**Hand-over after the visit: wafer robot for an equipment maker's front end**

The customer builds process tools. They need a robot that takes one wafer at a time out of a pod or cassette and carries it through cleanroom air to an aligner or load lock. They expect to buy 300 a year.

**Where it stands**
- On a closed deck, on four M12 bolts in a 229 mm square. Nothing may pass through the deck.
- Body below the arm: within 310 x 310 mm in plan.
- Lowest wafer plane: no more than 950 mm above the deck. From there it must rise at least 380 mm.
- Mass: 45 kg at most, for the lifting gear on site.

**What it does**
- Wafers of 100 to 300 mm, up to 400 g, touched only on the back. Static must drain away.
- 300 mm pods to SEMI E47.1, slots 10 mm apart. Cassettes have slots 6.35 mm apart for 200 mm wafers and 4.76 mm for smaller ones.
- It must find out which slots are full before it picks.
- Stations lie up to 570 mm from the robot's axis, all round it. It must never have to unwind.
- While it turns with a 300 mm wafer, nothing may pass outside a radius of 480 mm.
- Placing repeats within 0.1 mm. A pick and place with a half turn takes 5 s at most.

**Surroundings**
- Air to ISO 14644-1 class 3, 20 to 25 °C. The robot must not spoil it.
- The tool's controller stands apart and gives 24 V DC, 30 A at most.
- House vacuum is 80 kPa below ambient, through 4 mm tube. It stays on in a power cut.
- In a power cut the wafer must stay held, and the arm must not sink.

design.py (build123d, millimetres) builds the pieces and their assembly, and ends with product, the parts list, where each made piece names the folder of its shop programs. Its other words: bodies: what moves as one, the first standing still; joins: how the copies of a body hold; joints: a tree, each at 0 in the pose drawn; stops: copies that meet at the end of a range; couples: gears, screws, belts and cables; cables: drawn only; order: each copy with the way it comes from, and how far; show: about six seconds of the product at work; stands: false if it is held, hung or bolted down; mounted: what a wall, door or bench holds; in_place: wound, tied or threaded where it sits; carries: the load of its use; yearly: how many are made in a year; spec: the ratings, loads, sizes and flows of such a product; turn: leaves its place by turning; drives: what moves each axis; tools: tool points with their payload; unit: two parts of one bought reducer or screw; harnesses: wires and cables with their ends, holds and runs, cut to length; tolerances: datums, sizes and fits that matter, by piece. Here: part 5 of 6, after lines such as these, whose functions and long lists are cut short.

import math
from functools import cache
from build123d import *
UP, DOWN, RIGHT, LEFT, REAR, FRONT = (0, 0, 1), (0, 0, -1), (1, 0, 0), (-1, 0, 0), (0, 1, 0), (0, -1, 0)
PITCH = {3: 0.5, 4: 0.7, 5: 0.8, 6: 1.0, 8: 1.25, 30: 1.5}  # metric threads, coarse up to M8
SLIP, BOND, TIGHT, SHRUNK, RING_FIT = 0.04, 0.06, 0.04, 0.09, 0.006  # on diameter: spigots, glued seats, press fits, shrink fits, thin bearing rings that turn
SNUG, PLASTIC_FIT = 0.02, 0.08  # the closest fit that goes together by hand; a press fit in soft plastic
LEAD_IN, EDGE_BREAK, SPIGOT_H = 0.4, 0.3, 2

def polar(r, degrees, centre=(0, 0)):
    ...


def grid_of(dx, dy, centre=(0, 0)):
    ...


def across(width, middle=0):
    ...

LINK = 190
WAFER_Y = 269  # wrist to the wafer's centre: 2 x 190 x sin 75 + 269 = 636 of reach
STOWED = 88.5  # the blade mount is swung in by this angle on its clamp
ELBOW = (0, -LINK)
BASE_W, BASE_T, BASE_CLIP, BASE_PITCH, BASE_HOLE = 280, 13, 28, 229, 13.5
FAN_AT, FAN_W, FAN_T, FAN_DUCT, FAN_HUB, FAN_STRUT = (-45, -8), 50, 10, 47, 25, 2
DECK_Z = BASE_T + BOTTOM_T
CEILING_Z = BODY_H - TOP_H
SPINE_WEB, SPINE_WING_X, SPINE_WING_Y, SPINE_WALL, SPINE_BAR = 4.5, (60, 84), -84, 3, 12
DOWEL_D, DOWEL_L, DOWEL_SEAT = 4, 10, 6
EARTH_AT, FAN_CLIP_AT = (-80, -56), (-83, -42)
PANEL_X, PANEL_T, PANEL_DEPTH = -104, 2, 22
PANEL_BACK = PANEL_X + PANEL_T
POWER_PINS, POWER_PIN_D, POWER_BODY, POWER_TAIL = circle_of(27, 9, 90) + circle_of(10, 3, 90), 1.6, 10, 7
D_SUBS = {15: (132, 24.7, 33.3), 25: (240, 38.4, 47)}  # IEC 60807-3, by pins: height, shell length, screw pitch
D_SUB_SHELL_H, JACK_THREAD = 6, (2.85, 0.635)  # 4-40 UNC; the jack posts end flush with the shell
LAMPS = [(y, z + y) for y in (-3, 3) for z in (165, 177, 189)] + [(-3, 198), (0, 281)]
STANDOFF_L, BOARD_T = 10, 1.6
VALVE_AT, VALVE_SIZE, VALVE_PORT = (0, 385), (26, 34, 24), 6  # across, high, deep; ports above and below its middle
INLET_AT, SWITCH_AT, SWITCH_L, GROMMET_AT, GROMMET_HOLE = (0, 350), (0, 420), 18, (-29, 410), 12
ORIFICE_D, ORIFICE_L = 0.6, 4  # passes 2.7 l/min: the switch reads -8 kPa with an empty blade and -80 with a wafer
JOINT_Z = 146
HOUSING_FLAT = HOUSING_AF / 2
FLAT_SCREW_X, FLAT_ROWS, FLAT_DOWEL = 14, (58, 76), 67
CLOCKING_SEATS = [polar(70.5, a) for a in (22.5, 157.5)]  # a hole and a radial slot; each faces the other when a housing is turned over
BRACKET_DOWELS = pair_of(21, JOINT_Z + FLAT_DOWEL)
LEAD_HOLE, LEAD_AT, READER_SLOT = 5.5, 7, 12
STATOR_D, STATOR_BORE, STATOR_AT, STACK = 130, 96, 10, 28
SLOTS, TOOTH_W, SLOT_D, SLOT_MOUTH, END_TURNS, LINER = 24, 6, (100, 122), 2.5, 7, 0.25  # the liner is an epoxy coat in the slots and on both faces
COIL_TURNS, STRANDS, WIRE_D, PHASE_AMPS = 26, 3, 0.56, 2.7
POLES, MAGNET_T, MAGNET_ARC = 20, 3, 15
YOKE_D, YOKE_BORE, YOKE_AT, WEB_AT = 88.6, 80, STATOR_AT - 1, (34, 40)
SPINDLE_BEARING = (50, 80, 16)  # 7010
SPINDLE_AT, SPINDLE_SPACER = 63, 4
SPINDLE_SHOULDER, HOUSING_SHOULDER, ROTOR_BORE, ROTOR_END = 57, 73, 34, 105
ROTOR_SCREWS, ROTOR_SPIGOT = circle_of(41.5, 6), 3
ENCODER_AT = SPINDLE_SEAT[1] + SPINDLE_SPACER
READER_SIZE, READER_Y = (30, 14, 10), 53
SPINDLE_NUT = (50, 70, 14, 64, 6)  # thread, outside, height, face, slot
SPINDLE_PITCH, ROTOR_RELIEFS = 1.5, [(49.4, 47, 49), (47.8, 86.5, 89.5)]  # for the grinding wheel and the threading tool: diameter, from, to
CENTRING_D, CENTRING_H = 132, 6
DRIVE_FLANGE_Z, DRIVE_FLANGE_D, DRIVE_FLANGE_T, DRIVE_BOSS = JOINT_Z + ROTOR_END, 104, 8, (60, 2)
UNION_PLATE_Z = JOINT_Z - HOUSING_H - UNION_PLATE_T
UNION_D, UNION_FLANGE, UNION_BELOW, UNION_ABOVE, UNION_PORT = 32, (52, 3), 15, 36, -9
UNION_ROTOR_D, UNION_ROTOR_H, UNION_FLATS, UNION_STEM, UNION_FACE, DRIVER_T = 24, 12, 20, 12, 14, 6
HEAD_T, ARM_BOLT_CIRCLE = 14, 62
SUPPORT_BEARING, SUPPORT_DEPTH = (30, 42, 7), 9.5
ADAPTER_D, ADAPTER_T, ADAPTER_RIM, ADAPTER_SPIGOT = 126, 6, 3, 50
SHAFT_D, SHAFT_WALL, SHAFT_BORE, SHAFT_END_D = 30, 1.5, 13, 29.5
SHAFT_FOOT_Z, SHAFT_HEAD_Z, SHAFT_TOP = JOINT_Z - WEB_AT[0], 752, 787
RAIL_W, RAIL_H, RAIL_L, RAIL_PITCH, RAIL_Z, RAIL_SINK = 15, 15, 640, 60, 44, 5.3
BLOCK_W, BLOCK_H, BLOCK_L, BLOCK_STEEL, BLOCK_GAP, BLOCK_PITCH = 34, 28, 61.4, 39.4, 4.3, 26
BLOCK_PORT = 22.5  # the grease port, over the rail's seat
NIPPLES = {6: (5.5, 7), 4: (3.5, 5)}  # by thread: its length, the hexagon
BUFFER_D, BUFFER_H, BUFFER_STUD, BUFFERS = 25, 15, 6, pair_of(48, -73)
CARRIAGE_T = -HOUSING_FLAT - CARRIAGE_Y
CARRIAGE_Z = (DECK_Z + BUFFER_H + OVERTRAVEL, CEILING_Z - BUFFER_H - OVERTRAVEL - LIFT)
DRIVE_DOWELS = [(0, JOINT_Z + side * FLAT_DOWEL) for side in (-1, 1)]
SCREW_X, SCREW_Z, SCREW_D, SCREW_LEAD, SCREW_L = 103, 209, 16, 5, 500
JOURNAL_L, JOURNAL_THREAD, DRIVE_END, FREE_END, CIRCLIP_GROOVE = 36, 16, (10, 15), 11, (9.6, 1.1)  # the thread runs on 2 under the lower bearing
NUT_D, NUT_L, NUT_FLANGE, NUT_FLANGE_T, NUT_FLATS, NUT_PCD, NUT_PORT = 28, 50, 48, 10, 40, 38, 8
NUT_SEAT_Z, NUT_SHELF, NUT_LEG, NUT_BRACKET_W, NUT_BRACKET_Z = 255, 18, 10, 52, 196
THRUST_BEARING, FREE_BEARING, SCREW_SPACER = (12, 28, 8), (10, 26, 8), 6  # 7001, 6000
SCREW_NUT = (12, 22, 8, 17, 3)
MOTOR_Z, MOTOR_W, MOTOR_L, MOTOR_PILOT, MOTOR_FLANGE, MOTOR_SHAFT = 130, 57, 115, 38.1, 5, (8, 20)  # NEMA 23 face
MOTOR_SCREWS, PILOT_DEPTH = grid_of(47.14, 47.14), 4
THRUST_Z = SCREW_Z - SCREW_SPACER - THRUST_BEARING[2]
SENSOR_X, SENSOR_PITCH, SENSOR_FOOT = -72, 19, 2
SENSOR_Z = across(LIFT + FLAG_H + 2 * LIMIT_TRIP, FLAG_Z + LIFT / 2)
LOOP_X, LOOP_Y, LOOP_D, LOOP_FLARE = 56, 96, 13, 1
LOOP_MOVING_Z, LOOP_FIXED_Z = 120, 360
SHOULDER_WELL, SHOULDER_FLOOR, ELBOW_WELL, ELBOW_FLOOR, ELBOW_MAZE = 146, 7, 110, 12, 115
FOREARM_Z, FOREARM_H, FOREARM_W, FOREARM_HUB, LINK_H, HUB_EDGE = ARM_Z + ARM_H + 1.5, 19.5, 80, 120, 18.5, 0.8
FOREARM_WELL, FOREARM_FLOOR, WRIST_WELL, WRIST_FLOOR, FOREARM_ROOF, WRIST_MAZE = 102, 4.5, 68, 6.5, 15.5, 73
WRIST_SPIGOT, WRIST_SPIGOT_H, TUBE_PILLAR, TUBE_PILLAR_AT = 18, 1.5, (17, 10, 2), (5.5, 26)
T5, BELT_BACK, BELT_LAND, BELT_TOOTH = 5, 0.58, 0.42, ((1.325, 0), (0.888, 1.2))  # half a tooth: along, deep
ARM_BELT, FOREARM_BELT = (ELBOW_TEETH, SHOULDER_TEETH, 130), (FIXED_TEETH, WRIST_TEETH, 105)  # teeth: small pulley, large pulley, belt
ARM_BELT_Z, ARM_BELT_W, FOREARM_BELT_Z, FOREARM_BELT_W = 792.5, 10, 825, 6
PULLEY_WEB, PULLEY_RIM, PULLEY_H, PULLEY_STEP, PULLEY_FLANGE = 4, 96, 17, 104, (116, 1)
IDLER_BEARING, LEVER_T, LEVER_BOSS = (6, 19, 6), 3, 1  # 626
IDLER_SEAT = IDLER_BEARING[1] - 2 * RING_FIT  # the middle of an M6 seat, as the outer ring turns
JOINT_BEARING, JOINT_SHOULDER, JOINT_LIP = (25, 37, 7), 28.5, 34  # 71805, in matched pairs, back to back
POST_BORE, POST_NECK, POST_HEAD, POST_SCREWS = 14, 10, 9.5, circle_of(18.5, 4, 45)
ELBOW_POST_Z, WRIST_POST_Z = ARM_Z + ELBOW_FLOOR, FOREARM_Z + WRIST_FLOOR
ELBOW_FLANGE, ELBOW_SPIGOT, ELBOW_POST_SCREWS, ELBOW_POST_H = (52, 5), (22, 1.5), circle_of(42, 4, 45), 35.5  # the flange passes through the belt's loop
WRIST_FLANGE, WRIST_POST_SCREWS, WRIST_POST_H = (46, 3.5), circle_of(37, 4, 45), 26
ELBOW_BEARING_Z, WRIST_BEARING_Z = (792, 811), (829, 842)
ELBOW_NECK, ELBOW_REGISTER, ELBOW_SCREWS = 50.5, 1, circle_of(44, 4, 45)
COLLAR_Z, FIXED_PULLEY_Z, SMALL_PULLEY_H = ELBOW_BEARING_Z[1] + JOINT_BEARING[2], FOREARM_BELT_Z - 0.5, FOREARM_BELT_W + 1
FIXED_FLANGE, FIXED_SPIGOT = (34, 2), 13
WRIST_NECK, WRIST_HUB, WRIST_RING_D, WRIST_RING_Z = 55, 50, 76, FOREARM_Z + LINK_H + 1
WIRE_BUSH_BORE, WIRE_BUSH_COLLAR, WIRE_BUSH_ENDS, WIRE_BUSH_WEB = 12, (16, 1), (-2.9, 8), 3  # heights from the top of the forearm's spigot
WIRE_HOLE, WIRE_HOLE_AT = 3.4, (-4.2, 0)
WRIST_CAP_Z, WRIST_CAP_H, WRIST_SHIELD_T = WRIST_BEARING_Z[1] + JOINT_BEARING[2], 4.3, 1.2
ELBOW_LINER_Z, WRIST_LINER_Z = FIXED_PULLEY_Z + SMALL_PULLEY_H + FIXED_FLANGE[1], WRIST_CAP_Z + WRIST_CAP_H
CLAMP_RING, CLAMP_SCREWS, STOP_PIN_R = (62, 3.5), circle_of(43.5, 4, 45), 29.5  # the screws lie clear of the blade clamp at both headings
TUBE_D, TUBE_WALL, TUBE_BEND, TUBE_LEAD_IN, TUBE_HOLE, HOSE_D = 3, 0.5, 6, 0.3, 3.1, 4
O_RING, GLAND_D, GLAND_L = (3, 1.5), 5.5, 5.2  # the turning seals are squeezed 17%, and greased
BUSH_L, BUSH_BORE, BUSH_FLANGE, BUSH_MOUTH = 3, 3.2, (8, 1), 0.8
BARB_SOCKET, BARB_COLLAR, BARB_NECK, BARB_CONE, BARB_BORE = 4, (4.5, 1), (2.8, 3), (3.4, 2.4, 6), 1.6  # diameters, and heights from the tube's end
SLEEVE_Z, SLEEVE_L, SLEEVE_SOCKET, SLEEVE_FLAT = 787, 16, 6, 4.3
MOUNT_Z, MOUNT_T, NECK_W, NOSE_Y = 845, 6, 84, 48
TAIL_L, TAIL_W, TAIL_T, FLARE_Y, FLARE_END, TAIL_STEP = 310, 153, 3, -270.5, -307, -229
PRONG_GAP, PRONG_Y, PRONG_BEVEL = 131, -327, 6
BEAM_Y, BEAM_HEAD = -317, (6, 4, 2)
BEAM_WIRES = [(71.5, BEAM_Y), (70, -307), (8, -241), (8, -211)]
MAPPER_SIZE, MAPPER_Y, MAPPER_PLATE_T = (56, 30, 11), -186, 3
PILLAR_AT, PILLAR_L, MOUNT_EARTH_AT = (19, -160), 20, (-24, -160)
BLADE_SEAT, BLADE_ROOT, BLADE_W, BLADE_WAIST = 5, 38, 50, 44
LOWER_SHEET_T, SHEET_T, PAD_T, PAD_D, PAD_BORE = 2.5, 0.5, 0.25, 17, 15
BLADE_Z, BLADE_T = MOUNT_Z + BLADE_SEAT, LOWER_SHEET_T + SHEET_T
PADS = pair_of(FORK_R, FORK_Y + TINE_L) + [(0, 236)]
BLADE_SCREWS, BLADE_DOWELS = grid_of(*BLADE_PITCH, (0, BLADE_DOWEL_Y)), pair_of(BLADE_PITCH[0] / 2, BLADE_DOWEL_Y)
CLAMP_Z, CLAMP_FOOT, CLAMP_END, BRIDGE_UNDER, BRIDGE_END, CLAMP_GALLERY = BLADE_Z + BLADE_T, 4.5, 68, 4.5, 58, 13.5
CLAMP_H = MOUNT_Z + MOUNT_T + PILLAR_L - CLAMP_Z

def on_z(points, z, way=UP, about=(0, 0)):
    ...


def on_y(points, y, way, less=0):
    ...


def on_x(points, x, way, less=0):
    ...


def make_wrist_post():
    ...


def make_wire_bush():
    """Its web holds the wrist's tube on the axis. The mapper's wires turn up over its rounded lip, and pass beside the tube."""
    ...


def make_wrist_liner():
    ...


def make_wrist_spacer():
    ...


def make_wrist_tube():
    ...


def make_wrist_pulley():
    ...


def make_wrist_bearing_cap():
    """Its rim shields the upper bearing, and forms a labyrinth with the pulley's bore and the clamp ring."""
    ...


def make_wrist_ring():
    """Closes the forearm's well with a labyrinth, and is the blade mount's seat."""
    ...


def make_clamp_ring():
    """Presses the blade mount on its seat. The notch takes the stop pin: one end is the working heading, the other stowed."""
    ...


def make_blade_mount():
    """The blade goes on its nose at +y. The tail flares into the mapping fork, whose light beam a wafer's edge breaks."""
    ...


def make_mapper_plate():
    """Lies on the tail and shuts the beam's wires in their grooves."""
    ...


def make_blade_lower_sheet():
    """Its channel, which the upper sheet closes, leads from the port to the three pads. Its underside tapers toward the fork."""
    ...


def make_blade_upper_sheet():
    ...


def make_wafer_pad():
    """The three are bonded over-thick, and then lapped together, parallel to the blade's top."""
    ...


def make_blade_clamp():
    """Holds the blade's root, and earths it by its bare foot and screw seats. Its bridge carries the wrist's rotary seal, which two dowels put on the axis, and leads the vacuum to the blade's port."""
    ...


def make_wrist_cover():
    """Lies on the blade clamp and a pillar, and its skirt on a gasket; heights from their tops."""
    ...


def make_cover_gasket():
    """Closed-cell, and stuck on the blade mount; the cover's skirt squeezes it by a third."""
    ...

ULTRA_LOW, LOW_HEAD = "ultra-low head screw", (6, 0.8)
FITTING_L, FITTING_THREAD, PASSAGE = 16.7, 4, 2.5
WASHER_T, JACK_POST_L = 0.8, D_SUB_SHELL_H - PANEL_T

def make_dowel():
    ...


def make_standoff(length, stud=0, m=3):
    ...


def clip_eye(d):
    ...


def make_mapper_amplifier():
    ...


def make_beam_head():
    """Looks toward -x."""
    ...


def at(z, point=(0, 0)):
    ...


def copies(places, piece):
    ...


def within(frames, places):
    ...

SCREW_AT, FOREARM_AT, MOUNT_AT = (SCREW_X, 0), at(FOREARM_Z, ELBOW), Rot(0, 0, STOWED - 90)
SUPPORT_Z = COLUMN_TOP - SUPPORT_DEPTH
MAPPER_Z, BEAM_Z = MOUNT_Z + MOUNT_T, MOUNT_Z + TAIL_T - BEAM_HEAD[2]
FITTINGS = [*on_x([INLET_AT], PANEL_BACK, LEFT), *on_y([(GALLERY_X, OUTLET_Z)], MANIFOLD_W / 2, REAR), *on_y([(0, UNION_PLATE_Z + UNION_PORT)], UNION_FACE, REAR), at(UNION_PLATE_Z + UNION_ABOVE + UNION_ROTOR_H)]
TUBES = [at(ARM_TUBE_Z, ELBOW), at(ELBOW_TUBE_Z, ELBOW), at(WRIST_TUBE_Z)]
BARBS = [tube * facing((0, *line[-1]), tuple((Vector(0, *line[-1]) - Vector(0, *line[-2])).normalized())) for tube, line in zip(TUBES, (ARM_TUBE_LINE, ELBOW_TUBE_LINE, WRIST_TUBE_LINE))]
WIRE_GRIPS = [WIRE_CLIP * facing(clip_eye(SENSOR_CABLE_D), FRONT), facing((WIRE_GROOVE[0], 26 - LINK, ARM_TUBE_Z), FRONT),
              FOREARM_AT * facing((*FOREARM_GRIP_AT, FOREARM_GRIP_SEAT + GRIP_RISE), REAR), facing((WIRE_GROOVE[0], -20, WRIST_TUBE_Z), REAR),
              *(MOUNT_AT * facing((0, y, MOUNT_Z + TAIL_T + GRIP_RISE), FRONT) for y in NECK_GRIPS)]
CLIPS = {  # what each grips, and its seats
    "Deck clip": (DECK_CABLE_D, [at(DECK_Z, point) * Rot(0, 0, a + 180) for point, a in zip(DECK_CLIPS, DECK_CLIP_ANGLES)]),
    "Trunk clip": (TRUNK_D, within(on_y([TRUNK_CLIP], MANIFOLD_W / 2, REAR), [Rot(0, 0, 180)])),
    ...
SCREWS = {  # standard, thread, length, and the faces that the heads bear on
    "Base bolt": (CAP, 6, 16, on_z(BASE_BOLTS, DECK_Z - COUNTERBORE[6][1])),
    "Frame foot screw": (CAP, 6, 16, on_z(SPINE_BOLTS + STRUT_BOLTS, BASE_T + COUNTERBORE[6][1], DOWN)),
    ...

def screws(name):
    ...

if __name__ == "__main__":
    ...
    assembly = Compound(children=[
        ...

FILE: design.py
        at(WRIST_POST_Z + WRIST_SPIGOT_H) * make_wire_bush(),  # Wire bush-1
        at(WRIST_POST_Z) * make_wrist_post(),  # Wrist post-1
        at(WRIST_BEARING_Z[0] + JOINT_BEARING[2]) * make_wrist_spacer(),  # Wrist spacer-1
        at(FIXED_PULLEY_Z) * make_wrist_pulley(),  # Wrist pulley-1
        at(WRIST_CAP_Z) * make_wrist_bearing_cap(),  # Wrist bearing cap-1
        at(WRIST_LINER_Z) * make_wrist_liner(),  # Wrist liner-1
        TUBES[2] * make_wrist_tube(),  # Wrist tube-1
        at(WRIST_RING_Z) * make_wrist_ring(),  # Wrist ring-1
        at(MOUNT_Z + MOUNT_T) * make_clamp_ring(),  # Clamp ring-1

        MOUNT_AT * at(MOUNT_Z) * make_blade_mount(),  # Blade mount-1
        MOUNT_AT * at(MOUNT_Z + 0.2, (STOP_PIN_R, 0)) * make_dowel(),  # Stop pin-1
        MOUNT_AT * at(MOUNT_Z + TAIL_T) * make_mapper_plate(),  # Mapper plate-1
        MOUNT_AT * at(MAPPER_Z) * make_mapper_amplifier(),  # Mapper amplifier-1
        MOUNT_AT * at(BEAM_Z, (PRONG_GAP / 2, BEAM_Y)) * make_beam_head(),  # Beam emitter-1
        MOUNT_AT * at(BEAM_Z, (-PRONG_GAP / 2, BEAM_Y)) * Rot(0, 0, 180) * make_beam_head(),  # Beam receiver-1
        MOUNT_AT * at(BLADE_Z) * make_blade_lower_sheet(),  # Blade lower sheet-1
        MOUNT_AT * at(CLAMP_Z - SHEET_T) * make_blade_upper_sheet(),  # Blade upper sheet-1
        *copies(within([MOUNT_AT], on_z(PADS, CLAMP_Z)), make_wafer_pad()),  # Wafer pad
        MOUNT_AT * at(CLAMP_Z) * make_blade_clamp(),  # Blade clamp-1
        MOUNT_AT * at(MAPPER_Z, PILLAR_AT) * make_standoff(PILLAR_L, 6),  # Cover pillar-1
        MOUNT_AT * at(MAPPER_Z) * make_cover_gasket(),  # Cover gasket-1
        MOUNT_AT * at(CLAMP_Z + CLAMP_H) * make_wrist_cover(),  # Wrist cover-1

        *screws("Base bolt"),  # Base bolt
        *screws("Frame foot screw"),  # Frame foot screw
        *screws("Top plate screw"),  # Top plate screw
        *screws("Access plug"),  # Access plug
        *screws("Retainer screw"),  # Retainer screw
        *screws("Cover screw"),  # Cover screw
        *screws("Earth screw"),  # Earth screw
        *screws("Fan screw"),  # Fan screw
        *screws("Deck clip screw"),  # Deck clip screw
        *screws("Spine clip screw"),  # Spine clip screw
        *screws("Panel bolt"),  # Panel bolt
        *screws("Hood screw"),  # Hood screw
        *screws("Socket screw"),  # Socket screw
        *screws("Standoff screw"),  # Standoff screw
        *screws("Interface board screw"),  # Interface board screw
        *screws("Manifold screw"),  # Manifold screw
        *screws("Manifold plug"),  # Manifold plug
        *screws("Trunk clip screw"),  # Trunk clip screw
        *screws("Valve screw"),  # Valve screw
        *screws("Rail screw"),  # Rail screw
        *screws("Block screw"),  # Block screw
        *screws("Flag screw"),  # Flag screw
        *screws("Sensor screw"),  # Sensor screw
        *screws("Leg screw"),  # Leg screw
        *screws("Lift housing screw"),  # Lift housing screw
        *screws("Lift motor screw"),  # Lift motor screw
        *screws("Thrust ring screw"),  # Thrust ring screw
        *screws("Ball nut screw"),  # Ball nut screw
        *screws("Nut bracket screw"),  # Nut bracket screw
        *screws("Drive screw"),  # Drive screw
        *screws("Housing screw"),  # Housing screw
        *screws("Keeper screw"),  # Keeper screw
        *screws("Reader screw"),  # Reader screw
        *screws("Encoder cover screw"),  # Encoder cover screw
        *screws("Union plate screw"),  # Union plate screw
        *screws("Union screw"),  # Union screw
        *screws("Shaft foot screw"),  # Shaft foot screw
        *screws("Drive flange screw"),  # Drive flange screw
        *screws("Column screw"),  # Column screw
        *screws("Cable plate screw"),  # Cable plate screw
        *screws("Plate clip screw"),  # Plate clip screw
        *screws("Carriage board screw"),  # Carriage board screw
        *screws("Saddle screw"),  # Saddle screw
        *screws("Loop cap screw"),  # Loop cap screw
        *screws("Loop bracket screw"),  # Loop bracket screw
        *screws("Arm bolt"),  # Arm bolt
        *screws("Shoulder pulley screw"),  # Shoulder pulley screw
        *screws("Shoulder cap screw"),  # Shoulder cap screw
        *screws("Upper arm cover screw"),  # Upper arm cover screw
        *screws("Upper arm lever screw"),  # Upper arm lever screw
        *screws("Hose clip screw"),  # Hose clip screw
        *screws("Elbow post screw"),  # Elbow post screw
        *screws("Forearm screw"),  # Forearm screw
        *screws("Stop screw"),  # Stop screw
        *screws("Fixed pulley screw"),  # Fixed pulley screw
        *screws("Tube clip screw"),  # Tube clip screw
        *screws("Bonding screw"),  # Bonding screw
        *screws("Elbow cap screw"),  # Elbow cap screw
        *screws("Forearm cover screw"),  # Forearm cover screw
        *screws("Forearm lever screw"),  # Forearm lever screw
        *screws("Wrist post screw"),  # Wrist post screw
        *screws("Bearing cap screw"),  # Bearing cap screw
        *screws("Clamp screw"),  # Clamp screw
        *screws("Levelling screw"),  # Levelling screw
        *screws("Tail screw"),  # Tail screw
        *screws("Mapper screw"),  # Mapper screw
        *screws("Blade screw"),  # Blade screw
        *screws("Gallery plug"),  # Gallery plug
        *screws("Wrist cover screw"),  # Wrist cover screw
    ])


# Nets, in the order of each plug's pins

def phase_nets(axis):
    return [f"{axis}_{phase}" for phase in "UVW"]


def encoder_nets(axis):
    """BiSS-C: each amplifier reads its rotor's absolute angle before anything moves or the brake opens."""
    return ["+5V", "GND", *(f"{axis}_{line}_{side}" for line in ("CLOCK", "DATA") for side in "PN")]


def sensor_nets(signal):
    return ["+24V", "GND", signal]


BRAKE, VALVE_COIL, FAN_SUPPLY = ["BRAKE", "BRAKE_RETURN"], ["+24V", "VALVE"], ["+24V", "GND"]
ARM_NETS = ["+24V_ARM", "GND", "MAP", "PE"]  # over the four slip rings
SCREEN = ["PE"]  # each cable's screen has the pin after its cores; those of the loop also earth the carriage
LOOP_POWER = phase_nets("TURN") + SCREEN + phase_nets("REACH") + SCREEN
LOOP_SIGNALS = encoder_nets("TURN") + SCREEN + encoder_nets("REACH")[2:] + ["+24V", "MAP"] + SCREEN
LIFT_SIGNALS = encoder_nets("LIFT") + SCREEN


# Wiring and hoses

PHASE_COLOURS, SENSOR_COLOURS = ["brown", "black", "grey"], ["brown", "blue", "black"]
CORE_COLOURS, ARM_COLOURS = ["white", "brown", "green", "yellow", "grey", "pink"], [*SENSOR_COLOURS, "green-yellow"]
ARM_WIRE = "AWG30 PTFE flex"  # lies loose through elbow and wrist, so that each wire twists by itself


def plug(board, ref, **more):
    return {"board": f"{board} board-1", "ref": ref, **more}


def end(copy, by, point, out, **more):
    return {"on": copy, "by": by, "at": list(point), "out": list(out), **more}


def fitting(number):
    place = FITTINGS[number - 1]
    return end(f"Push-in fitting-{number}", "fitting", (place * at(FITTING_L)).position, place.z_axis.direction)


def barb(number):
    place = BARBS[number - 1]
    return end(f"Hose barb-{number}", "fitting", (place * at(BARB_CONE[2])).position, place.z_axis.direction)


def bond(number, out):
    return end(f"Bonding screw-{number}", "ring M3", SCREWS["Bonding screw"][3][number - 1].position, out)


def hold(by, point, along, **more):
    return {"by": by, "at": list(point), "along": list(along), **more}


def clipped(name, number):
    d, places = CLIPS[name]
    return hold(f"{name}-{number}", (places[number - 1] * Pos(*clip_eye(d))).position, places[number - 1].y_axis.direction)


def gripped(number):
    place = WIRE_GRIPS[number - 1]
    return hold(f"Wire grip-{number}", place.position, place.z_axis.direction)


def later(step, **items):
    return {name: {**item, "after": step} for name, item in items.items()}


def on_mount(x, y, z):
    return list((MOUNT_AT * Pos(x, y, z)).position)


def through_grommet(rise):
    return [[x, GROMMET_AT[0], GROMMET_AT[1] + rise] for x in (PANEL_X - 5, PANEL_BACK + 5)]


def wires(nets, size, colours, amps, finish="plug", first=1, start="unit"):
    return [[net, f"{start}.{first + k}", f"{finish}.{k + 1}", f"{size} {colour}", amps] for k, (net, colour) in enumerate(zip(nets, colours))]


def cable(kind, d, start, finish, nets, amps, first=1):
    """The last net is on the screen's drain wire, which is sleeved at the plugs."""
    cores = [(colour, amps) for colour in CORE_COLOURS[:len(nets) - 1]] + [("green-yellow", 0)]
    return {"kind": kind, "d": d, "from": start, "to": finish, "cores": [[net, str(pin), str(pin), *core] for pin, (net, core) in enumerate(zip(nets, cores), first)]}


def hose(start, finish):
    return {"kind": "PU hose 4x2.5", "d": HOSE_D, "from": start, "to": finish}


def leads(name, after, unit, socket, way, conductors, cover="sleeve", **holds):
    """The leads that a unit comes with, led to one plug."""
    return {"name": name, "after": after, "ends": {"unit": unit, "plug": socket}, "holds": holds, "runs": [{"via": ["unit", *way, "plug"], "cover": cover}], "wires": conductors}


def sensor_wires(signal):
    return wires(sensor_nets(signal), "AWG26", SENSOR_COLOURS, 0.04)


def joint_wires(count):
    """From a joint lead's inlet to its far end, and the earth to its ring."""
    return wires(ARM_NETS[:count], ARM_WIRE, ARM_COLOURS, 0.04, start="inlet") + [["PE", "inlet.4", "ring.1", f"{ARM_WIRE} green-yellow", 0]]


SENSOR_LEAD = (SENSOR_X - 6.7, SPINE_WING_Y + 8)
READER_LEAD = (READER_Y + READER_SIZE[1] / 2, ENCODER_AT + READER_SIZE[2] / 2)
UNION_TOP, BEAM_WIRE_Z = UNION_PLATE_Z + UNION_ABOVE + UNION_ROTOR_H, BEAM_Z + BEAM_HEAD[2] / 2
ARM_PLUG, FOREARM_PLUG = (-19.5, -122, 803), (-10, -100, 829)  # where the leads part

HARNESSES = [
    {"name": "Loop", "after": "Saddle screw-1",
     "ends": {"motors": plug("Carriage", "J1"), "encoders": plug("Carriage", "J2"), "union": fitting(3),
              **later("Panel bolt-1", power=plug("Interface", "J7"), signals=plug("Interface", "J8"), valve=fitting(2))},
     "holds": {"moving": hold("Loop cap-1", (LOOP_X, LOOP_Y, LOOP_MOVING_Z), UP), "clip": clipped("Hose clip", 2),
               **later("Loop cap screw-1", fixed=hold("Loop cap-2", (-LOOP_X, LOOP_Y, LOOP_FIXED_Z), DOWN)), **later("Panel bolt-1", trunk=clipped("Trunk clip", 1))},
     "runs": [["power", 73, "trunk"], ["signals", 79, [-83, 10, 338], "trunk"], {"via": ["trunk", 148, [-70, 60, 425], "fixed"], "cover": "ties"},
              ["valve", 125, [-84, 75, 422], "fixed"],
              {"via": ["fixed", 428, [-LOOP_X, LOOP_Y, 110], [0, LOOP_Y, 50], "moving"], "cover": "braid"},
              ["moving", 63, "motors"], ["moving", 69, "encoders"],
              ["moving", 135, [46, 82, 165], [28, 79, 150], "clip", 125, [20, 76, 50], [14, 72, 31], [3, 52, 27], "union"]],
     "cables": [*(cable("3x0.25 screened robot cable", 4.8, "power", "motors", LOOP_POWER[k:k + 4], PHASE_AMPS, k + 1) for k in (0, 4)),
                *(cable("3x2x0.08 screened robot cable", 4.6, "signals", "encoders", LOOP_SIGNALS[k:k + 7], 0.3, k + 1) for k in (0, 7)), hose("valve", "union")]},
    {"name": "Lift motor", "after": "Panel bolt-1",
     "ends": {"unit": end("Lift motor-1", "lead", (SCREW_X, MOTOR_W / 2, 72), REAR), "encoder": end("Lift motor-1", "lead", (SCREW_X, MOTOR_W / 2, 52), REAR),
              "plug": plug("Interface", "J4"), "brake": plug("Interface", "J5"), "feedback": plug("Interface", "J6")},
     "holds": {"right": clipped("Deck clip", 1), "left": clipped("Deck clip", 2)},
     "runs": [["unit", 95, "right"], ["encoder", 86, "right"], {"via": ["right", 144, [0, 112, 31], "left"], "cover": "ties"}, ["left", 70, "plug"], ["left", 85, "brake"], ["left", 110, "feedback"]],
     "wires": wires(phase_nets("LIFT"), "AWG18", PHASE_COLOURS, 7) + wires(BRAKE, "AWG24", ["red", "blue"], 0.3, finish="brake", first=4),
     "cables": [cable("3x2x0.14 screened cable", 5.4, "encoder", "feedback", LIFT_SIGNALS, 0.15)]},
    {"name": "Earth", "after": "Panel bolt-1",
     "ends": {"unit": end("Earth screw-1", "ring M4", (*EARTH_AT, DECK_Z + WASHER_T), (-0.6, -0.8, 0)), "plug": plug("Interface", "J13")},
     "runs": [["unit", 75, [-93, -76, 48], "plug"]], "wires": wires(["PE"], "AWG18", ["green-yellow"], 0)},
    leads("Fan", "Panel bolt-1", end("Fan frame-1", "lead", (FAN_AT[0], FAN_AT[1] - FAN_W / 2, BASE_T + FAN_STRUT), FRONT), plug("Interface", "J14"), [55, [-52, -46, 24], "clip", 85, [-94, -50, 40]],
          wires(FAN_SUPPLY, "AWG26", ["red", "black"], 0.07), clip=clipped("Lead clip", 6)),
    leads("Lower limit", "Panel bolt-1", end("Limit sensor-1", "lead", (*SENSOR_LEAD, SENSOR_Z[0]), LEFT), plug("Interface", "J9"), [55], sensor_wires("LIMIT_LOW")),
    leads("Upper limit", "Panel bolt-1", end("Limit sensor-2", "lead", (*SENSOR_LEAD, SENSOR_Z[1]), LEFT), plug("Interface", "J10"), [96, "upper", 121, "lower", 124], sensor_wires("LIMIT_HIGH"),
          lower=clipped("Lead clip", 1), upper=clipped("Lead clip", 2)),
    leads("Vacuum valve", "Valve screw-1", end("Vacuum valve-1", "lead", (PANEL_X - 14, -VALVE_SIZE[0] / 2, VALVE_AT[1]), FRONT), plug("Interface", "J11"),
          [150, *through_grommet(-2), [-88, -31, 385]], wires(VALVE_COIL, "AWG26", ["red", "black"], 0.08)),
    leads("Vacuum switch", "Valve screw-1", end("Vacuum switch-1", "lead", (PANEL_X - 12, -6.5, SWITCH_AT[1]), FRONT), plug("Interface", "J12"),
          [150, *through_grommet(2), [-84, -25, 385]], sensor_wires("VACUUM")),
    *(leads(f"{axis} motor", "Carriage board screw-1", end(f"Stator winding-{k}", "lead", (0, SLOT_D[1] / 2, z), REAR), plug("Carriage", ref, fitted_in_place=True, keyed=f"{colour} housing"),
            [length], wires(phase_nets(axis.upper()), "AWG22 PTFE", PHASE_COLOURS, PHASE_AMPS), "twisted")
      for axis, k, z, ref, colour, length in (("Reach", 1, JOINT_Z - LEAD_AT, "J4", "red", 65), ("Turn", 2, JOINT_Z + LEAD_AT, "J3", "white", 55))),
    leads("Reach encoder", "Carriage board screw-1", end("Encoder reader-1", "lead", (0, READER_LEAD[0], JOINT_Z - READER_LEAD[1]), REAR), plug("Carriage", "J5"), [62, [-3, 78, 62], "clip", 80],
          wires(encoder_nets("REACH"), "AWG28", CORE_COLOURS, 0.15), "braid", clip=clipped("Lead clip", 4)),
    leads("Turn encoder", "Carriage board screw-1", end("Encoder reader-2", "lead", (0, READER_LEAD[0], JOINT_Z + READER_LEAD[1]), REAR), plug("Carriage", "J6"), [55, [0, 80, 250]],
          wires(encoder_nets("TURN"), "AWG28", CORE_COLOURS, 0.15), "braid"),
    leads("Slip rings", "Carriage board screw-1", end("Union stator-1", "lead", (*polar(UNION_D / 2, 135), UNION_PLATE_Z + UNION_PORT - 2), (*polar(1, 135), 0)), plug("Carriage", "J7"),
          [138, [-20, 60, 27], [-24, 78, 45], "clip", 80], wires(ARM_NETS, "AWG26", ARM_COLOURS, 0.04), clip=clipped("Lead clip", 3)),
    {"name": "Shaft hose", "after": "Union screw-1",
     "ends": {"union": fitting(4), **later("@elbow seal", elbow=barb(1))},
     "holds": later("Hose clip screw-1", clip=clipped("Hose clip", 1)),
     "runs": [["union", 786, [0, 2, 740], [0, 2, 790], [0, -25, 810], [0, -52, 808], "clip", 60, "elbow"]], "cables": [hose("union", "elbow")]},
    {"name": "Forearm hose", "after": "Tube clip screw-1", "ends": {"elbow": barb(2), "wrist": barb(3)}, "runs": [["elbow", 97, "wrist"]], "cables": [hose("elbow", "wrist")]},
    {"name": "Shaft lead", "after": "Union screw-1",
     "ends": {"unit": end("Union rotor-1", "lead", (-9, 0, UNION_TOP), UP),
              **later("Hose clip screw-1", plug=end("Upper arm-1", "PicoBlade 4", ARM_PLUG, REAR, mates="Elbow lead.inlet", fitted_in_place=True))},
     "holds": later("Hose clip screw-1", roof=gripped(1)),
     "runs": [{"via": ["unit", 817, [-3, -2, 740], [-3, -2, 792], [-8, -25, 809], [-17, -58, 810], "roof", 21, "plug"], "cover": "twisted"}],
     "wires": wires(ARM_NETS, ARM_WIRE, ARM_COLOURS, 0.04)},
    {"name": "Elbow lead", "after": "Wire grip-3",
     "ends": {"plug": end("Forearm-1", "PicoBlade 4", FOREARM_PLUG, FRONT, mates="Wrist lead.inlet"),
              **later("Wire grip-2", inlet=end("Upper arm-1", "PicoBlade 4", ARM_PLUG, FRONT, mates="Shaft lead.plug"), ring=bond(1, FRONT))},
     "holds": {"forearm": gripped(3), **later("Wire grip-2", belly=gripped(2))},
     "runs": [["inlet", 30, "ring"], ["inlet", 55, "belly", 153, [-5.5, -LINK, 785], [-5.5, -LINK, 803], [-3, -LINK, 813], [-3, -LINK, 834], [-7, 15 - LINK, 836.5], "forearm", 27, "plug"]],
     "wires": joint_wires(4)},
    {"name": "Wrist lead", "after": "Wire grip-3",
     "ends": {"inlet": end("Forearm-1", "PicoBlade 4", FOREARM_PLUG, REAR, mates="Elbow lead.plug"), "ring": bond(2, FRONT),
              **later("Wire grip-5", plug=end("Mapper amplifier-1", "screw", on_mount(0, MAPPER_Y + MAPPER_SIZE[1] / 2, MAPPER_Z + 3), on_mount(*REAR)),
                      mount={**bond(3, on_mount(*RIGHT)), "fitted_in_place": True})},
     "holds": {"floor": gripped(4), **later("Wire grip-5", neck=gripped(5), tail=gripped(6))},
     "runs": [["inlet", 40, "ring"], ["tail", 30, "mount"],
              ["inlet", 80, "floor", 117, [*WIRE_HOLE_AT, 826], [*WIRE_HOLE_AT, 834], [-1, -2.7, 845], [0, -2.9, 853], [0, -20, 857], "neck", 82.5, "tail", 33, "plug"]],
     "wires": joint_wires(3) + [["PE", "inlet.4", "mount.1", f"{ARM_WIRE} green-yellow", 0]]},
    *(leads(name, "Mapper screw-1", end(f"{name}-1", "lead", on_mount(side * (PRONG_GAP / 2 + BEAM_HEAD[0] - 1), BEAM_Y + BEAM_HEAD[1] / 2, BEAM_WIRE_Z), on_mount(*REAR), pitch=0.7),
            end("Mapper amplifier-1", "screw", on_mount(side * 8, MAPPER_Y - MAPPER_SIZE[1] / 2, MAPPER_Z + 3), on_mount(*FRONT)),
            [143, *(on_mount(side * x, y, BEAM_WIRE_Z) for x, y in BEAM_WIRES[1:-1]), on_mount(side * 8, TAIL_STEP, BEAM_WIRE_Z)], wires([f"{net}+", f"{net}-"], "AWG32 PTFE", ["red", "black"], 0.02), "twisted")
      for name, net, side in (("Beam emitter", "EMITTER", 1), ("Beam receiver", "RECEIVER", -1))),
]


# The product

def named(*items):
    """Names of copies. An item is a piece with one copy, a set of screws, or a piece followed by the numbers of its copies."""
    found = []
    for item in items:
        name, *numbers = (item, *range(1, len(SCREWS[item][3]) + 1 if item in SCREWS else 2)) if isinstance(item, str) else item
        found += [f"{name}-{k}" for k in numbers]
    return found


def bearing(name, *numbers):
    return [(f"{name} bearing {half}", *(numbers or [1])) for half in ("outer", "inner")]


def put(way, travel, *items):
    return {"put": named(*items), "from": list(way), "travel": travel}


def group(name, steps, way, travel):
    return [{"group": name, "steps": steps}, {"put": ["@" + name], "from": list(way), "travel": travel}]


def joined(kind, holder, *items):
    return [[copy, *named(holder), kind] for copy in named(*items)]


def made(material, finish, *names, **more):
    return {name: {"folder": name.lower().replace(" ", "_"), "material": material, "finish": finish, **more} for name in names}


def bought(name, material, finish, grams, *threads, **more):
    return {"bought": name, "material": material, "finish": finish, "grams": grams, **({"threads": list(threads)} if threads else {}), **more}


def thread(male, d, z0, z1, point=(0, 0), pitch=None):
    return {"male": male, "d": d, "pitch": pitch or PITCH[d], "from": [*point, z0], "to": [*point, z1]}


def fit(d, z, size, point=(0, 0), ra=0.8, **more):
    """A round fit; a JS or js band lies evenly about the size as drawn."""
    return {"at": [point[0] + d / 2, point[1], z], "size": size, "ra": ra, **more}


def spigot(d, z, point=(0, 0), size="js7"):
    return fit(d - SLIP, z, size, point, 1.6)


def register(d, z):
    return fit(d, z, "H7", ra=1.6)


def level(r, z, place):
    return {"at": [r, 0, z], "place": place}


def pinned(places, position=0.02):
    """Dowel holes, at places whose z axes look out of the piece."""
    return [{"at": list((place * Pos(0, 0, -2)).position), "d": DOWEL_D, "position": position} for place in places]


def joint_seats(heights, foot):
    """A pulley's two bearing seats, and the faces of the lip between them."""
    low, high = heights[0] + JOINT_BEARING[2] - foot, heights[1] - foot
    return [*(fit(JOINT_BEARING[1] - RING_FIT, z, "JS6") for z in (low - 3, high + 3)), *(level(JOINT_LIP / 2 + 0.7, z, 0.02) for z in (low, high))]


def hinge(name, on, moves, point, z, axis=UP, **more):
    return {"name": name, "type": "hinge", "on": on, "moves": moves, "at": [*point, z], "axis": list(axis), **more}


def magnets(motor):
    return ("Magnet", *range(POLES * (motor - 1) + 1, POLES * motor + 1))


def rotor(motor):
    return [("Rotor shaft", motor), magnets(motor), ("Spindle bearing inner", 2 * motor - 1, 2 * motor), ("Spindle spacer", motor), ("Encoder ring", motor), ("Spindle lock nut", motor)]


def motor_steps(motor, joint_side, far_side):
    return [
        put(far_side, 0, ("Motor housing", motor)),
        *group(f"stator {motor}", [put(UP, 0, ("Stator stack", motor)), {"put": named(("Stator winding", motor)), "in_place": "wound"}], joint_side, 50),
        put(joint_side, 85, *bearing("Spindle", 2 * motor)),
        put(joint_side, 70, *bearing("Spindle", 2 * motor - 1)),
        put(joint_side, 55, ("Bearing keeper", motor)),
        put(joint_side, 60, ("Keeper screw", *range(4 * motor - 3, 4 * motor + 1))),
        *group(f"rotor {motor}", [put(UP, 0, ("Rotor shaft", motor)), put(joint_side, 30, magnets(motor))], joint_side, 110),
        put(far_side, 30, ("Spindle spacer", motor)),
        put(far_side, 30, ("Encoder ring", motor)),
        put(far_side, 20, ("Spindle lock nut", motor)),
        put(far_side, 30, ("Encoder reader", motor)),
        put(far_side, 30, ("Reader screw", 2 * motor - 1, 2 * motor)),
    ]


BLACK, CLEAR_ANODISED, STAINLESS = "black anodised aluminium", "anodised aluminium", "stainless steel"
RAIL_UNIT = f"profile rail and carriage 15, standard, {RAIL_L} long, 11.4 kN"
SCREW_UNIT = f"ball screw and nut {SCREW_D} x {SCREW_LEAD}, class C5, preloaded, cleanroom grease, {SCREW_L} of thread"
MOTOR_UNIT = "brushless servo motor 24 V 125 W, 0.4 N m, 3000 rpm, NEMA 23 face, with multi-turn absolute encoder (BiSS-C, no battery) and 1 N m spring brake"
UNION_UNIT = "rotary union, one M5 vacuum passage, with four slip rings of 2 A"

BUFFER_UNIT = f"polyurethane rubber stop buffer {BUFFER_D} x {BUFFER_H} M{BUFFER_STUD}, stud 10 mm, 90 shore a"
FAN_UNIT = f"axial fan {FAN_W} x {FAN_W} x {FAN_T}, brushless motor 24 V 1.7 W, 20 m3/h"  # half of that is twice what the sinking column displaces
THRUST_UNIT, SPINDLE_UNIT = "angular contact bearing 7001, 12 x 28 x 8, 30 deg, P5", "angular contact bearing 7010, 50 x 80 x 16, 25 deg, P4"
JOINT_UNIT = "angular contact bearing 71805, 25 x 37 x 7, 25 deg, P4, matched back to back for 150 N of preload"
SUPPORT_UNIT = "thin section bearing 30 x 42 x 7, radial, 2.9 kN"
ON_INTERFACE = ["Encoder socket", "Signal socket", ("Pin receptacle", *range(1, len(POWER_PINS) + 1)), ("Status lamp", *range(1, len(LAMPS) + 1))]
WAFER_AT = [*polar(WAFER_Y, STOWED), CLAMP_Z + PAD_T]
FITS = {
    "Top plate": [fit(FREE_BEARING[1], SCREW_Z + SCREW_L + FREE_BEARING[2] / 2 - CEILING_Z, "H7", SCREW_AT, position=0.05)],
    "Motor housing": [fit(SPINDLE_BEARING[1], SPINDLE_AT, "H6", position=0.02), fit(STATOR_D, STATOR_AT + STACK / 2, "H9", ra=1.6), fit(CENTRING_D, CENTRING_H / 4, "H7", ra=1.6, position=0.03),
                      *pinned(on_z(CLOCKING_SEATS[:1], 0, DOWN) + on_y([(0, FLAT_DOWEL)], -HOUSING_FLAT, FRONT) + on_x(BRACKET_DOWELS, HOUSING_FLAT, RIGHT, JOINT_Z)),
                      *({"at": [*polar(HOUSING_FLAT, a), STACK], "place": 0.02} for a in (0, -90))],
    "Centring ring": [fit(CENTRING_D - SNUG, CENTRING_H / 2, "js6", ra=1.6)],
    "Carriage plate": pinned(on_y(DRIVE_DOWELS[:1], CARRIAGE_T, REAR, CARRIAGE_Z[0])),
    "Nut bracket": pinned(on_x(BRACKET_DOWELS[:1], 0, LEFT, NUT_BRACKET_Z)),
    "Lift leg": [level(0, MOTOR_Z - DECK_Z, 0.02)],
    "Rotor shaft": [fit(SPINDLE_BEARING[0], SPINDLE_AT, [-0.005, 0.002], ra=0.4), register(ROTOR_BORE, ROTOR_END - ROTOR_SPIGOT)],
    "Lift housing": [fit(THRUST_BEARING[1], THRUST_Z - MOTOR_Z, "H6", position=0.02), fit(MOTOR_PILOT, PILOT_DEPTH / 2, "H7")],
    "Drive flange": [spigot(ROTOR_BORE, -ROTOR_SPIGOT / 2), spigot(DRIVE_BOSS[0], DRIVE_FLANGE_T + DRIVE_BOSS[1] / 2)],
    "Column foot": [register(DRIVE_BOSS[0], DRIVE_BOSS[1])],
    "Column head": [fit(SUPPORT_BEARING[1], HEAD_T - SUPPORT_DEPTH / 2, "H7")],
    "Inner shaft foot": [spigot(ROTOR_BORE, -ROTOR_SPIGOT / 2)],
    "Inner shaft head": [fit(SHAFT_D + RING_FIT, SUPPORT_Z + SUPPORT_BEARING[2] / 2 - SHAFT_HEAD_Z, "js5", ra=0.4, position=0.02), spigot(SHAFT_END_D, SHAFT_TOP - SHAFT_HEAD_Z - SPIGOT_H)],
    "Arm adapter": [spigot(SUPPORT_BEARING[1], -SPIGOT_H / 2), spigot(ADAPTER_SPIGOT, ADAPTER_T + SPIGOT_H / 2)],
    "Upper arm": [fit(ADAPTER_SPIGOT, SHOULDER_FLOOR / 2, "H7"), fit(ELBOW_SPIGOT[0], ELBOW_FLOOR - 1, "H7", ELBOW, position=0.05)],
    "Shoulder pulley": [fit(PULLEY_STEP + SHRUNK, PULLEY_WEB, "js8", ra=1.6), register(SHAFT_END_D, -SPIGOT_H / 2)],
    "Pulley flange": [fit(PULLEY_STEP, PULLEY_FLANGE[1] / 2, "H7", ra=1.6)],
    **{name: [fit(IDLER_SEAT, IDLER_BEARING[2] / 2, "JS6")] for name in ("Upper arm idler", "Forearm idler")},
    "Elbow pulley": [*joint_seats(ELBOW_BEARING_Z, ELBOW_BEARING_Z[0]), spigot(ELBOW_NECK, FOREARM_Z - ELBOW_BEARING_Z[0])],
    "Wrist pulley": [*joint_seats(WRIST_BEARING_Z, FIXED_PULLEY_Z), spigot(WRIST_HUB, MOUNT_Z - FIXED_PULLEY_Z)],
    **{name: [level(JOINT_SHOULDER / 2 - 0.8, high - low - JOINT_BEARING[2], 0.003)] for name, (low, high) in (("Elbow spacer", ELBOW_BEARING_Z), ("Wrist spacer", WRIST_BEARING_Z))},
    "Elbow post": [fit(JOINT_BEARING[0], ELBOW_POST_H - POST_HEAD, "h6"), spigot(ELBOW_SPIGOT[0], -ELBOW_SPIGOT[1] / 2), register(POST_BORE, SLEEVE_L / 2)],
    "Wrist post": [fit(JOINT_BEARING[0], WRIST_POST_H - POST_HEAD, "h6"), register(WRIST_SPIGOT, WRIST_SPIGOT_H), register(POST_BORE, WIRE_BUSH_ENDS[1])],
    "Post collar": [fit(JOINT_BEARING[0] + SLIP, 1, "JS8", ra=1.6), register(FIXED_SPIGOT, FIXED_PULLEY_Z - COLLAR_Z - 1)],
    "Wrist bearing cap": [fit(JOINT_BEARING[0] + SLIP, 1, "JS8", ra=1.6), fit(POST_NECK, WRIST_CAP_H - 1, "H8", ra=1.6)],
    "Fixed pulley": [spigot(FIXED_SPIGOT, -SPIGOT_H / 2)],
    "Fixed pulley flange": [fit(POST_NECK, FIXED_FLANGE[1] / 2, "H8", ra=1.6)],
    "Forearm": [register(ELBOW_NECK, ELBOW_REGISTER / 2), spigot(WRIST_SPIGOT, WRIST_FLOOR + WRIST_SPIGOT_H / 2, (0, LINK), "js8")],
    "Wrist ring": [register(WRIST_HUB, SPIGOT_H)],
    "Blade mount": [register(WRIST_HUB, MOUNT_T / 2), *pinned(on_z(BLADE_DOWELS, BLADE_SEAT))],
    "Wafer pad": [level((PAD_D + PAD_BORE) / 4, PAD_T, 0.005)],
    "Wire bush": [fit(POST_BORE + PLASTIC_FIT, WIRE_BUSH_WEB, "js9", ra=1.6)],
    **{name: [fit(POST_NECK + PLASTIC_FIT, -1, "js9", ra=1.6)] for name in ("Elbow liner", "Wrist liner")},
    "Seal sleeve": [spigot(POST_BORE, SLEEVE_L / 2, size="js8"), fit(GLAND_D, SLEEVE_L - BUSH_L, "H7")],
    "Blade clamp": [fit(GLAND_D, BRIDGE_UNDER + BUSH_L, "H7", position=0.03), *pinned(on_z(BLADE_DOWELS[:1], 0, DOWN))],
    "Seal bush": [fit(GLAND_D + TIGHT, -BUSH_L / 2, "js9", ra=1.6)],
}

product = {
    "name": "atmospheric wafer handling robot",
    "yearly": 300,
    "pieces": {
        **made("aluminium 6061-T6", BLACK, "Base plate", "Top plate", "Seal retainer", "Upper arm", "Shoulder cap", "Forearm", "Elbow ring", "Elbow cap", "Wrist ring", "Blade mount", "Mapper plate", "Wrist cover"),
        **made("aluminium 6061-T6", CLEAR_ANODISED, "Bottom plate", "Vacuum manifold", "Lift leg", "Lift housing", "Carriage plate", "Nut bracket", "Motor housing", "Centring ring",
               "Union driver", "Loop bracket", "Blade clamp", "Pulley flange"),
        **made("aluminium 6063-T6", CLEAR_ANODISED, "Spine", "Rear strut"),
        **made("aluminium 5052-H32", BLACK, "Left cover", "Right cover", "Forearm cover"),
        **made("aluminium 5052-H32", CLEAR_ANODISED, "Upper arm cover", "Bearing keeper", "Encoder cover", "Union plate", "Cable plate"),
        **made("aluminium 5052-H32", "gold anodised aluminium", "Connector panel", "Panel hood"),
        **made("aluminium 7075-T6", CLEAR_ANODISED, "Drive flange", "Arm adapter", "Shoulder pulley", "Elbow pulley", "Fixed pulley", "Fixed pulley flange", "Wrist pulley", "Clamp ring",
               "Upper arm idler", "Forearm idler"),
        **made("stainless steel 304", "polished stainless steel", "Column tube"),
        **made("stainless steel 304", STAINLESS, "Column foot", "Column head", "Inner shaft foot", "Inner shaft tube", "Inner shaft head", "Limit flag", "Upper arm tube", "Elbow tube", "Wrist tube"),
        **made("stainless steel 303", STAINLESS, "Screw spacer", "Thrust ring", "Spindle spacer", "Elbow post", "Wrist post", "Elbow spacer", "Wrist spacer", "Post collar", "Wrist bearing cap",
               "Idler lever", "Long idler pin", "Short idler pin", "Stop post"),
        **made("stainless steel 420", STAINLESS, "Rotor shaft", threads=[thread(True, SPINDLE_NUT[0], ROTOR_END, ROTOR_RELIEFS[1][2], pitch=SPINDLE_PITCH)]),
        **made("electrical steel M270-35A", "grey steel", "Stator stack"),
        **made("copper winding", "copper", "Stator winding"),
        **made("brass C360", "brass", "Hose barb"),
        **made("PTFE", "white plastic", "Column seal"),
        **made("foam", "dark grey foam", "Seal foam", "Cover gasket"),
        **made("acetal (POM)", "black plastic", "Loop saddle", "Loop cap", "Hose liner", "Wire bush", "Elbow liner", "Wrist liner"),
        **made("PEEK", "#b8a888 plastic", "Seal sleeve", "Seal bush"),
        **made("PEEK ESD", "black plastic", "Wafer pad"),
        **made("ceramic Al2O3", "#8c8c8c ceramic", "Blade lower sheet", "Blade upper sheet"),
        **made("FR4", "green plastic", "Interface board", "Carriage board"),
        **{name: {"bought": f"{standard} M{m}x{length}", "finish": STAINLESS} if standard != ULTRA_LOW else
           bought(f"{standard} M{m} x {length}, head 6 x 0.8, A2", STAINLESS, STAINLESS, 0.5, thread(True, m, 0, -length)) for name, (standard, m, length, _) in SCREWS.items()},
        **{name: {"bought": f"ISO2338 {DOWEL_D}x{DOWEL_L}"} for name in ("Dowel", "Stop pin")},
        **{f"{name} bearing {half}": {"bought": f"BEARING {code}"} for name, code in (("Top", 6000), ("Idler", 626)) for half in ("outer", "inner")},
        **{name: {"bought": "ISO7089 M4"} for name in ("Earth washer", "Leg washer")},
        "Toothed washer": bought("toothed washer DIN 6797 A for M3, 6 x 3.2 x 0.4, A2", STAINLESS, STAINLESS, 0.05),
        "Clinch nut": {"bought": "CLINCH M3"},
        "Clinch pillar": {"bought": f"STANDOFF M3x{PANEL_T + STANDOFF_L}"},
        "O-ring": {"bought": "ORING 3x1.5", "material": "FKM rubber"},
        "Panel standoff": bought("board pillar M3 x 10, tapped through, nickel-plated brass", "brass", "nickel", 1.7, thread(False, 3, 0, STANDOFF_L)),
        "Carriage standoff": bought("board pillar M3 x 10 with a stud of 6, nickel-plated brass", "brass", "nickel", 2.1, thread(True, 3, 0, -6), thread(False, 3, STANDOFF_L, 1)),
        "Cover pillar": bought("board pillar M3 x 20 with a stud of 6, nickel-plated brass", "brass", "nickel", 3.8, thread(True, 3, 0, -6), thread(False, 3, PILLAR_L, 1)),
        "Jack post": bought(f"D-sub jack post 4-40 UNC x {JACK_POST_L} with a stud of 6, nickel-plated brass", "brass", "nickel", 1,
                            *(thread(male, JACK_THREAD[0], *ends, pitch=JACK_THREAD[1]) for male, ends in ((True, (0, -6)), (False, (JACK_POST_L, 1))))),
        "Power socket": bought("round flange receptacle MIL-DTL-5015 shell 28, 12 pins of 13 A, with gold-plated tails for a board", "aluminium", "nickel", 70),
        "Pin receptacle": bought("solder-in pin receptacle for a 1.6 pin, 15 A, gold-plated", "brass", "gold", 0.18),
        **{name: bought(f"D-sub socket {pins}-way, upright, 10 high, for a board, 4-40 UNC inserts with earthing board locks", "steel and PBT", "dark grey plastic", pins / 2,
                        *(thread(False, JACK_THREAD[0], 0, -5.5, (0, y), JACK_THREAD[1]) for y in across(D_SUBS[pins][2]))) for name, pins in (("Encoder socket", 25), ("Signal socket", 15))},
        "Status lamp": bought("green indicator LED, 3 mm, 2 V 5 mA, on a 9.5 spacer", "epoxy", "green plastic", 0.3),
        "Vacuum valve": bought("3/2 solenoid valve for vacuum, normally open, 24 V 2 W, face mounted", "PBT and brass", "#14501e plastic", 55),
        "Orifice": bought(f"orifice set screw M3 x {ORIFICE_L}, bore {ORIFICE_D}", "brass", "brass", 0.17, thread(True, 3, 0, -ORIFICE_L)),  # set in thread sealant
        "Vacuum switch": bought("vacuum switch 0 to -100 kPa, set to -50, 24 V 20 mA, M5", "stainless steel", STAINLESS, 14, thread(True, 5, 0, -FITTING_THREAD)),
        "Push-in fitting": bought("push-in pneumatic fitting M5, 4 mm tube, straight, 10 bar", "brass", "nickel", 7.7, thread(True, 5, 0, -FITTING_THREAD)),
        "Wire grip": bought("silicone tube 3.2 x 1.8, 8 long, 50 shore a", "silicone", "black rubber", 0.06, flexible=True),
        "Foot bush": bought("flanged plain bush 20 x 23 x 16.5, flange 30, plastic", "filled pa6 with solid lubricant", "dark grey plastic", 3.06),
        "Stop sleeve": bought("polyurethane tube 20 x 8, 10 long, 90 shore a", "rubber PU", "black rubber", 3.2),
        "Grommet": bought("rubber grommet for a 12 mm hole, 12 x 8, 2 mm panel, tapered", "rubber", "black rubber", 0.8, flexible=True),
        **{name: bought(f"nylon P-clip {d} mm, 10 wide, M4, black", "pa6", "black plastic", round(0.3 + 0.06 * d, 2), flexible=True)
           for name, (d, _) in CLIPS.items()},
        "Rail": bought(RAIL_UNIT, "bearing steel", "ground steel", 1.45 * RAIL_L),
        "Rail block": bought(RAIL_UNIT, "bearing steel", "ground steel", 180, thread(False, 4, BLOCK_L / 2, BLOCK_L / 2 - 5, (0, BLOCK_PORT)),
                             *({"male": False, "d": 4, "pitch": PITCH[4], "from": [x, BLOCK_H, z], "to": [x, BLOCK_H - 5, z]} for x, z in grid_of(BLOCK_PITCH, BLOCK_PITCH))),
        "Buffer stud": bought(BUFFER_UNIT, "zinc steel", "zinc steel", 8, thread(True, BUFFER_STUD, 0, -10)),
        "Buffer": bought(BUFFER_UNIT, "rubber PU, 90 shore a", "black rubber", 8),
        "Fan frame": bought(FAN_UNIT, "pbt, glass-filled", "black plastic", 13),
        "Fan rotor": bought(FAN_UNIT, "pbt, glass-filled, on a steel ring magnet", "dark grey plastic", 9),
        "Limit sensor": bought("slotted light barrier, 5 slot, 24 V 15 mA", "PBT", "black plastic", 4),
        "Lift motor": bought(MOTOR_UNIT, "aluminium and steel", "black paint", 1250),
        "Lift motor shaft": bought(MOTOR_UNIT, "steel", "ground steel", 16),
        "Coupling": bought("bellows coupling 2 N m, 25 x 32, bores 8 and 10, clamp hubs", "aluminium and stainless steel", "aluminium", 30),
        "Screw lock nut": bought("precision lock nut M12 x 1, 22 x 8, axial screws", "steel", "blackened steel", 16, thread(False, SCREW_NUT[0], 0, SCREW_NUT[2], pitch=1)),
        "Thrust bearing outer": bought(THRUST_UNIT, "bearing steel 100Cr6", "ground steel", 11),
        "Thrust bearing inner": bought(THRUST_UNIT, "bearing steel 100Cr6", "ground steel", 10),
        "Ball screw": bought(SCREW_UNIT, "bearing steel", "bright steel", 770, thread(True, SCREW_D, 0, SCREW_L, pitch=SCREW_LEAD),
                             thread(True, SCREW_NUT[0], -JOURNAL_L, JOURNAL_THREAD - JOURNAL_L, pitch=1)),
        "Ball nut": bought(SCREW_UNIT, "bearing steel", "grey steel", 220, thread(False, SCREW_D, NUT_FLANGE_T - NUT_L, NUT_FLANGE_T, pitch=SCREW_LEAD),
                           {"male": False, "d": 6, "pitch": PITCH[6], "from": [NUT_FLATS / 2, 0, NUT_FLANGE_T / 2], "to": [NUT_FLATS / 2 - NUT_PORT, 0, NUT_FLANGE_T / 2]}),
        "Nut nipple": bought("grease nipple M6, DIN 71412 A, straight", "zinc steel", "zinc steel", 3.1, thread(True, 6, -NIPPLES[6][0], 0)),
        "Block nipple": bought("grease nipple M4, straight, for a size 15 rail block", "brass", "nickel", 1, thread(True, 4, -NIPPLES[4][0], 0)),
        "Circlip": bought("shaft circlip DIN 471 10 x 1, groove 9.6 x 1.1", "spring steel", "blackened spring steel", 0.43, flexible=True),
        "Magnet": bought(f"arc magnet NdFeB N42SH, {YOKE_D / 2} inner radius x {MAGNET_T} x {STACK}, {MAGNET_ARC} degrees", "magnet NdFeB", "nickel", 7.5),
        "Spindle bearing outer": bought(SPINDLE_UNIT, "bearing steel 100Cr6", "ground steel", 117),
        "Spindle bearing inner": bought(SPINDLE_UNIT, "bearing steel 100Cr6", "ground steel", 143),
        "Spindle lock nut": bought("precision lock nut M50 x 1.5, 70 x 14, radial screws", "steel", "blackened steel", 195, thread(False, SPINDLE_NUT[0], 0, SPINDLE_NUT[2], pitch=SPINDLE_PITCH)),
        "Encoder ring": bought("absolute optical encoder scale, ring 90 on an aluminium hub, bore 50", "aluminium", "polished stainless steel", 80),
        "Encoder reader": bought("absolute optical encoder read head, 26 bit, 5 V 150 mA, BiSS-C", "aluminium", "dark grey paint", 12),
        "Union stator": bought(UNION_UNIT, "aluminium", "aluminium", 95,
                               {"male": False, "d": 5, "pitch": PITCH[5], "from": [0, UNION_FACE, UNION_PORT], "to": [0, UNION_FACE - 5.5, UNION_PORT]}),
        "Union rotor": bought(UNION_UNIT, "stainless steel", STAINLESS, 45, thread(False, 5, UNION_ABOVE + UNION_ROTOR_H, UNION_ABOVE + UNION_ROTOR_H - 5.5)),
        "Joint bearing outer": bought(JOINT_UNIT, "bearing steel 100Cr6", "ground steel", 10),
        "Joint bearing inner": bought(JOINT_UNIT, "bearing steel 100Cr6", "ground steel", 11),
        "Support bearing outer": bought(SUPPORT_UNIT, "bearing steel", "ground steel", 15),
        "Support bearing inner": bought(SUPPORT_UNIT, "bearing steel", "ground steel", 10),
        **{name: bought(f"timing belt T5, {width} wide, endless, {belt[2] * T5} long, {belt[2]} teeth", "polyurethane with steel cords", "#d8d2bd plastic", round(0.012 * width * belt[2], 1), flexible=True)
           for name, belt, width in (("Upper arm belt", ARM_BELT, ARM_BELT_W), ("Forearm belt", FOREARM_BELT, FOREARM_BELT_W))},
        "Mapper amplifier": bought("amplifier for a through-beam sensor, 24 V 40 mA", "PBT", "black plastic", 22),
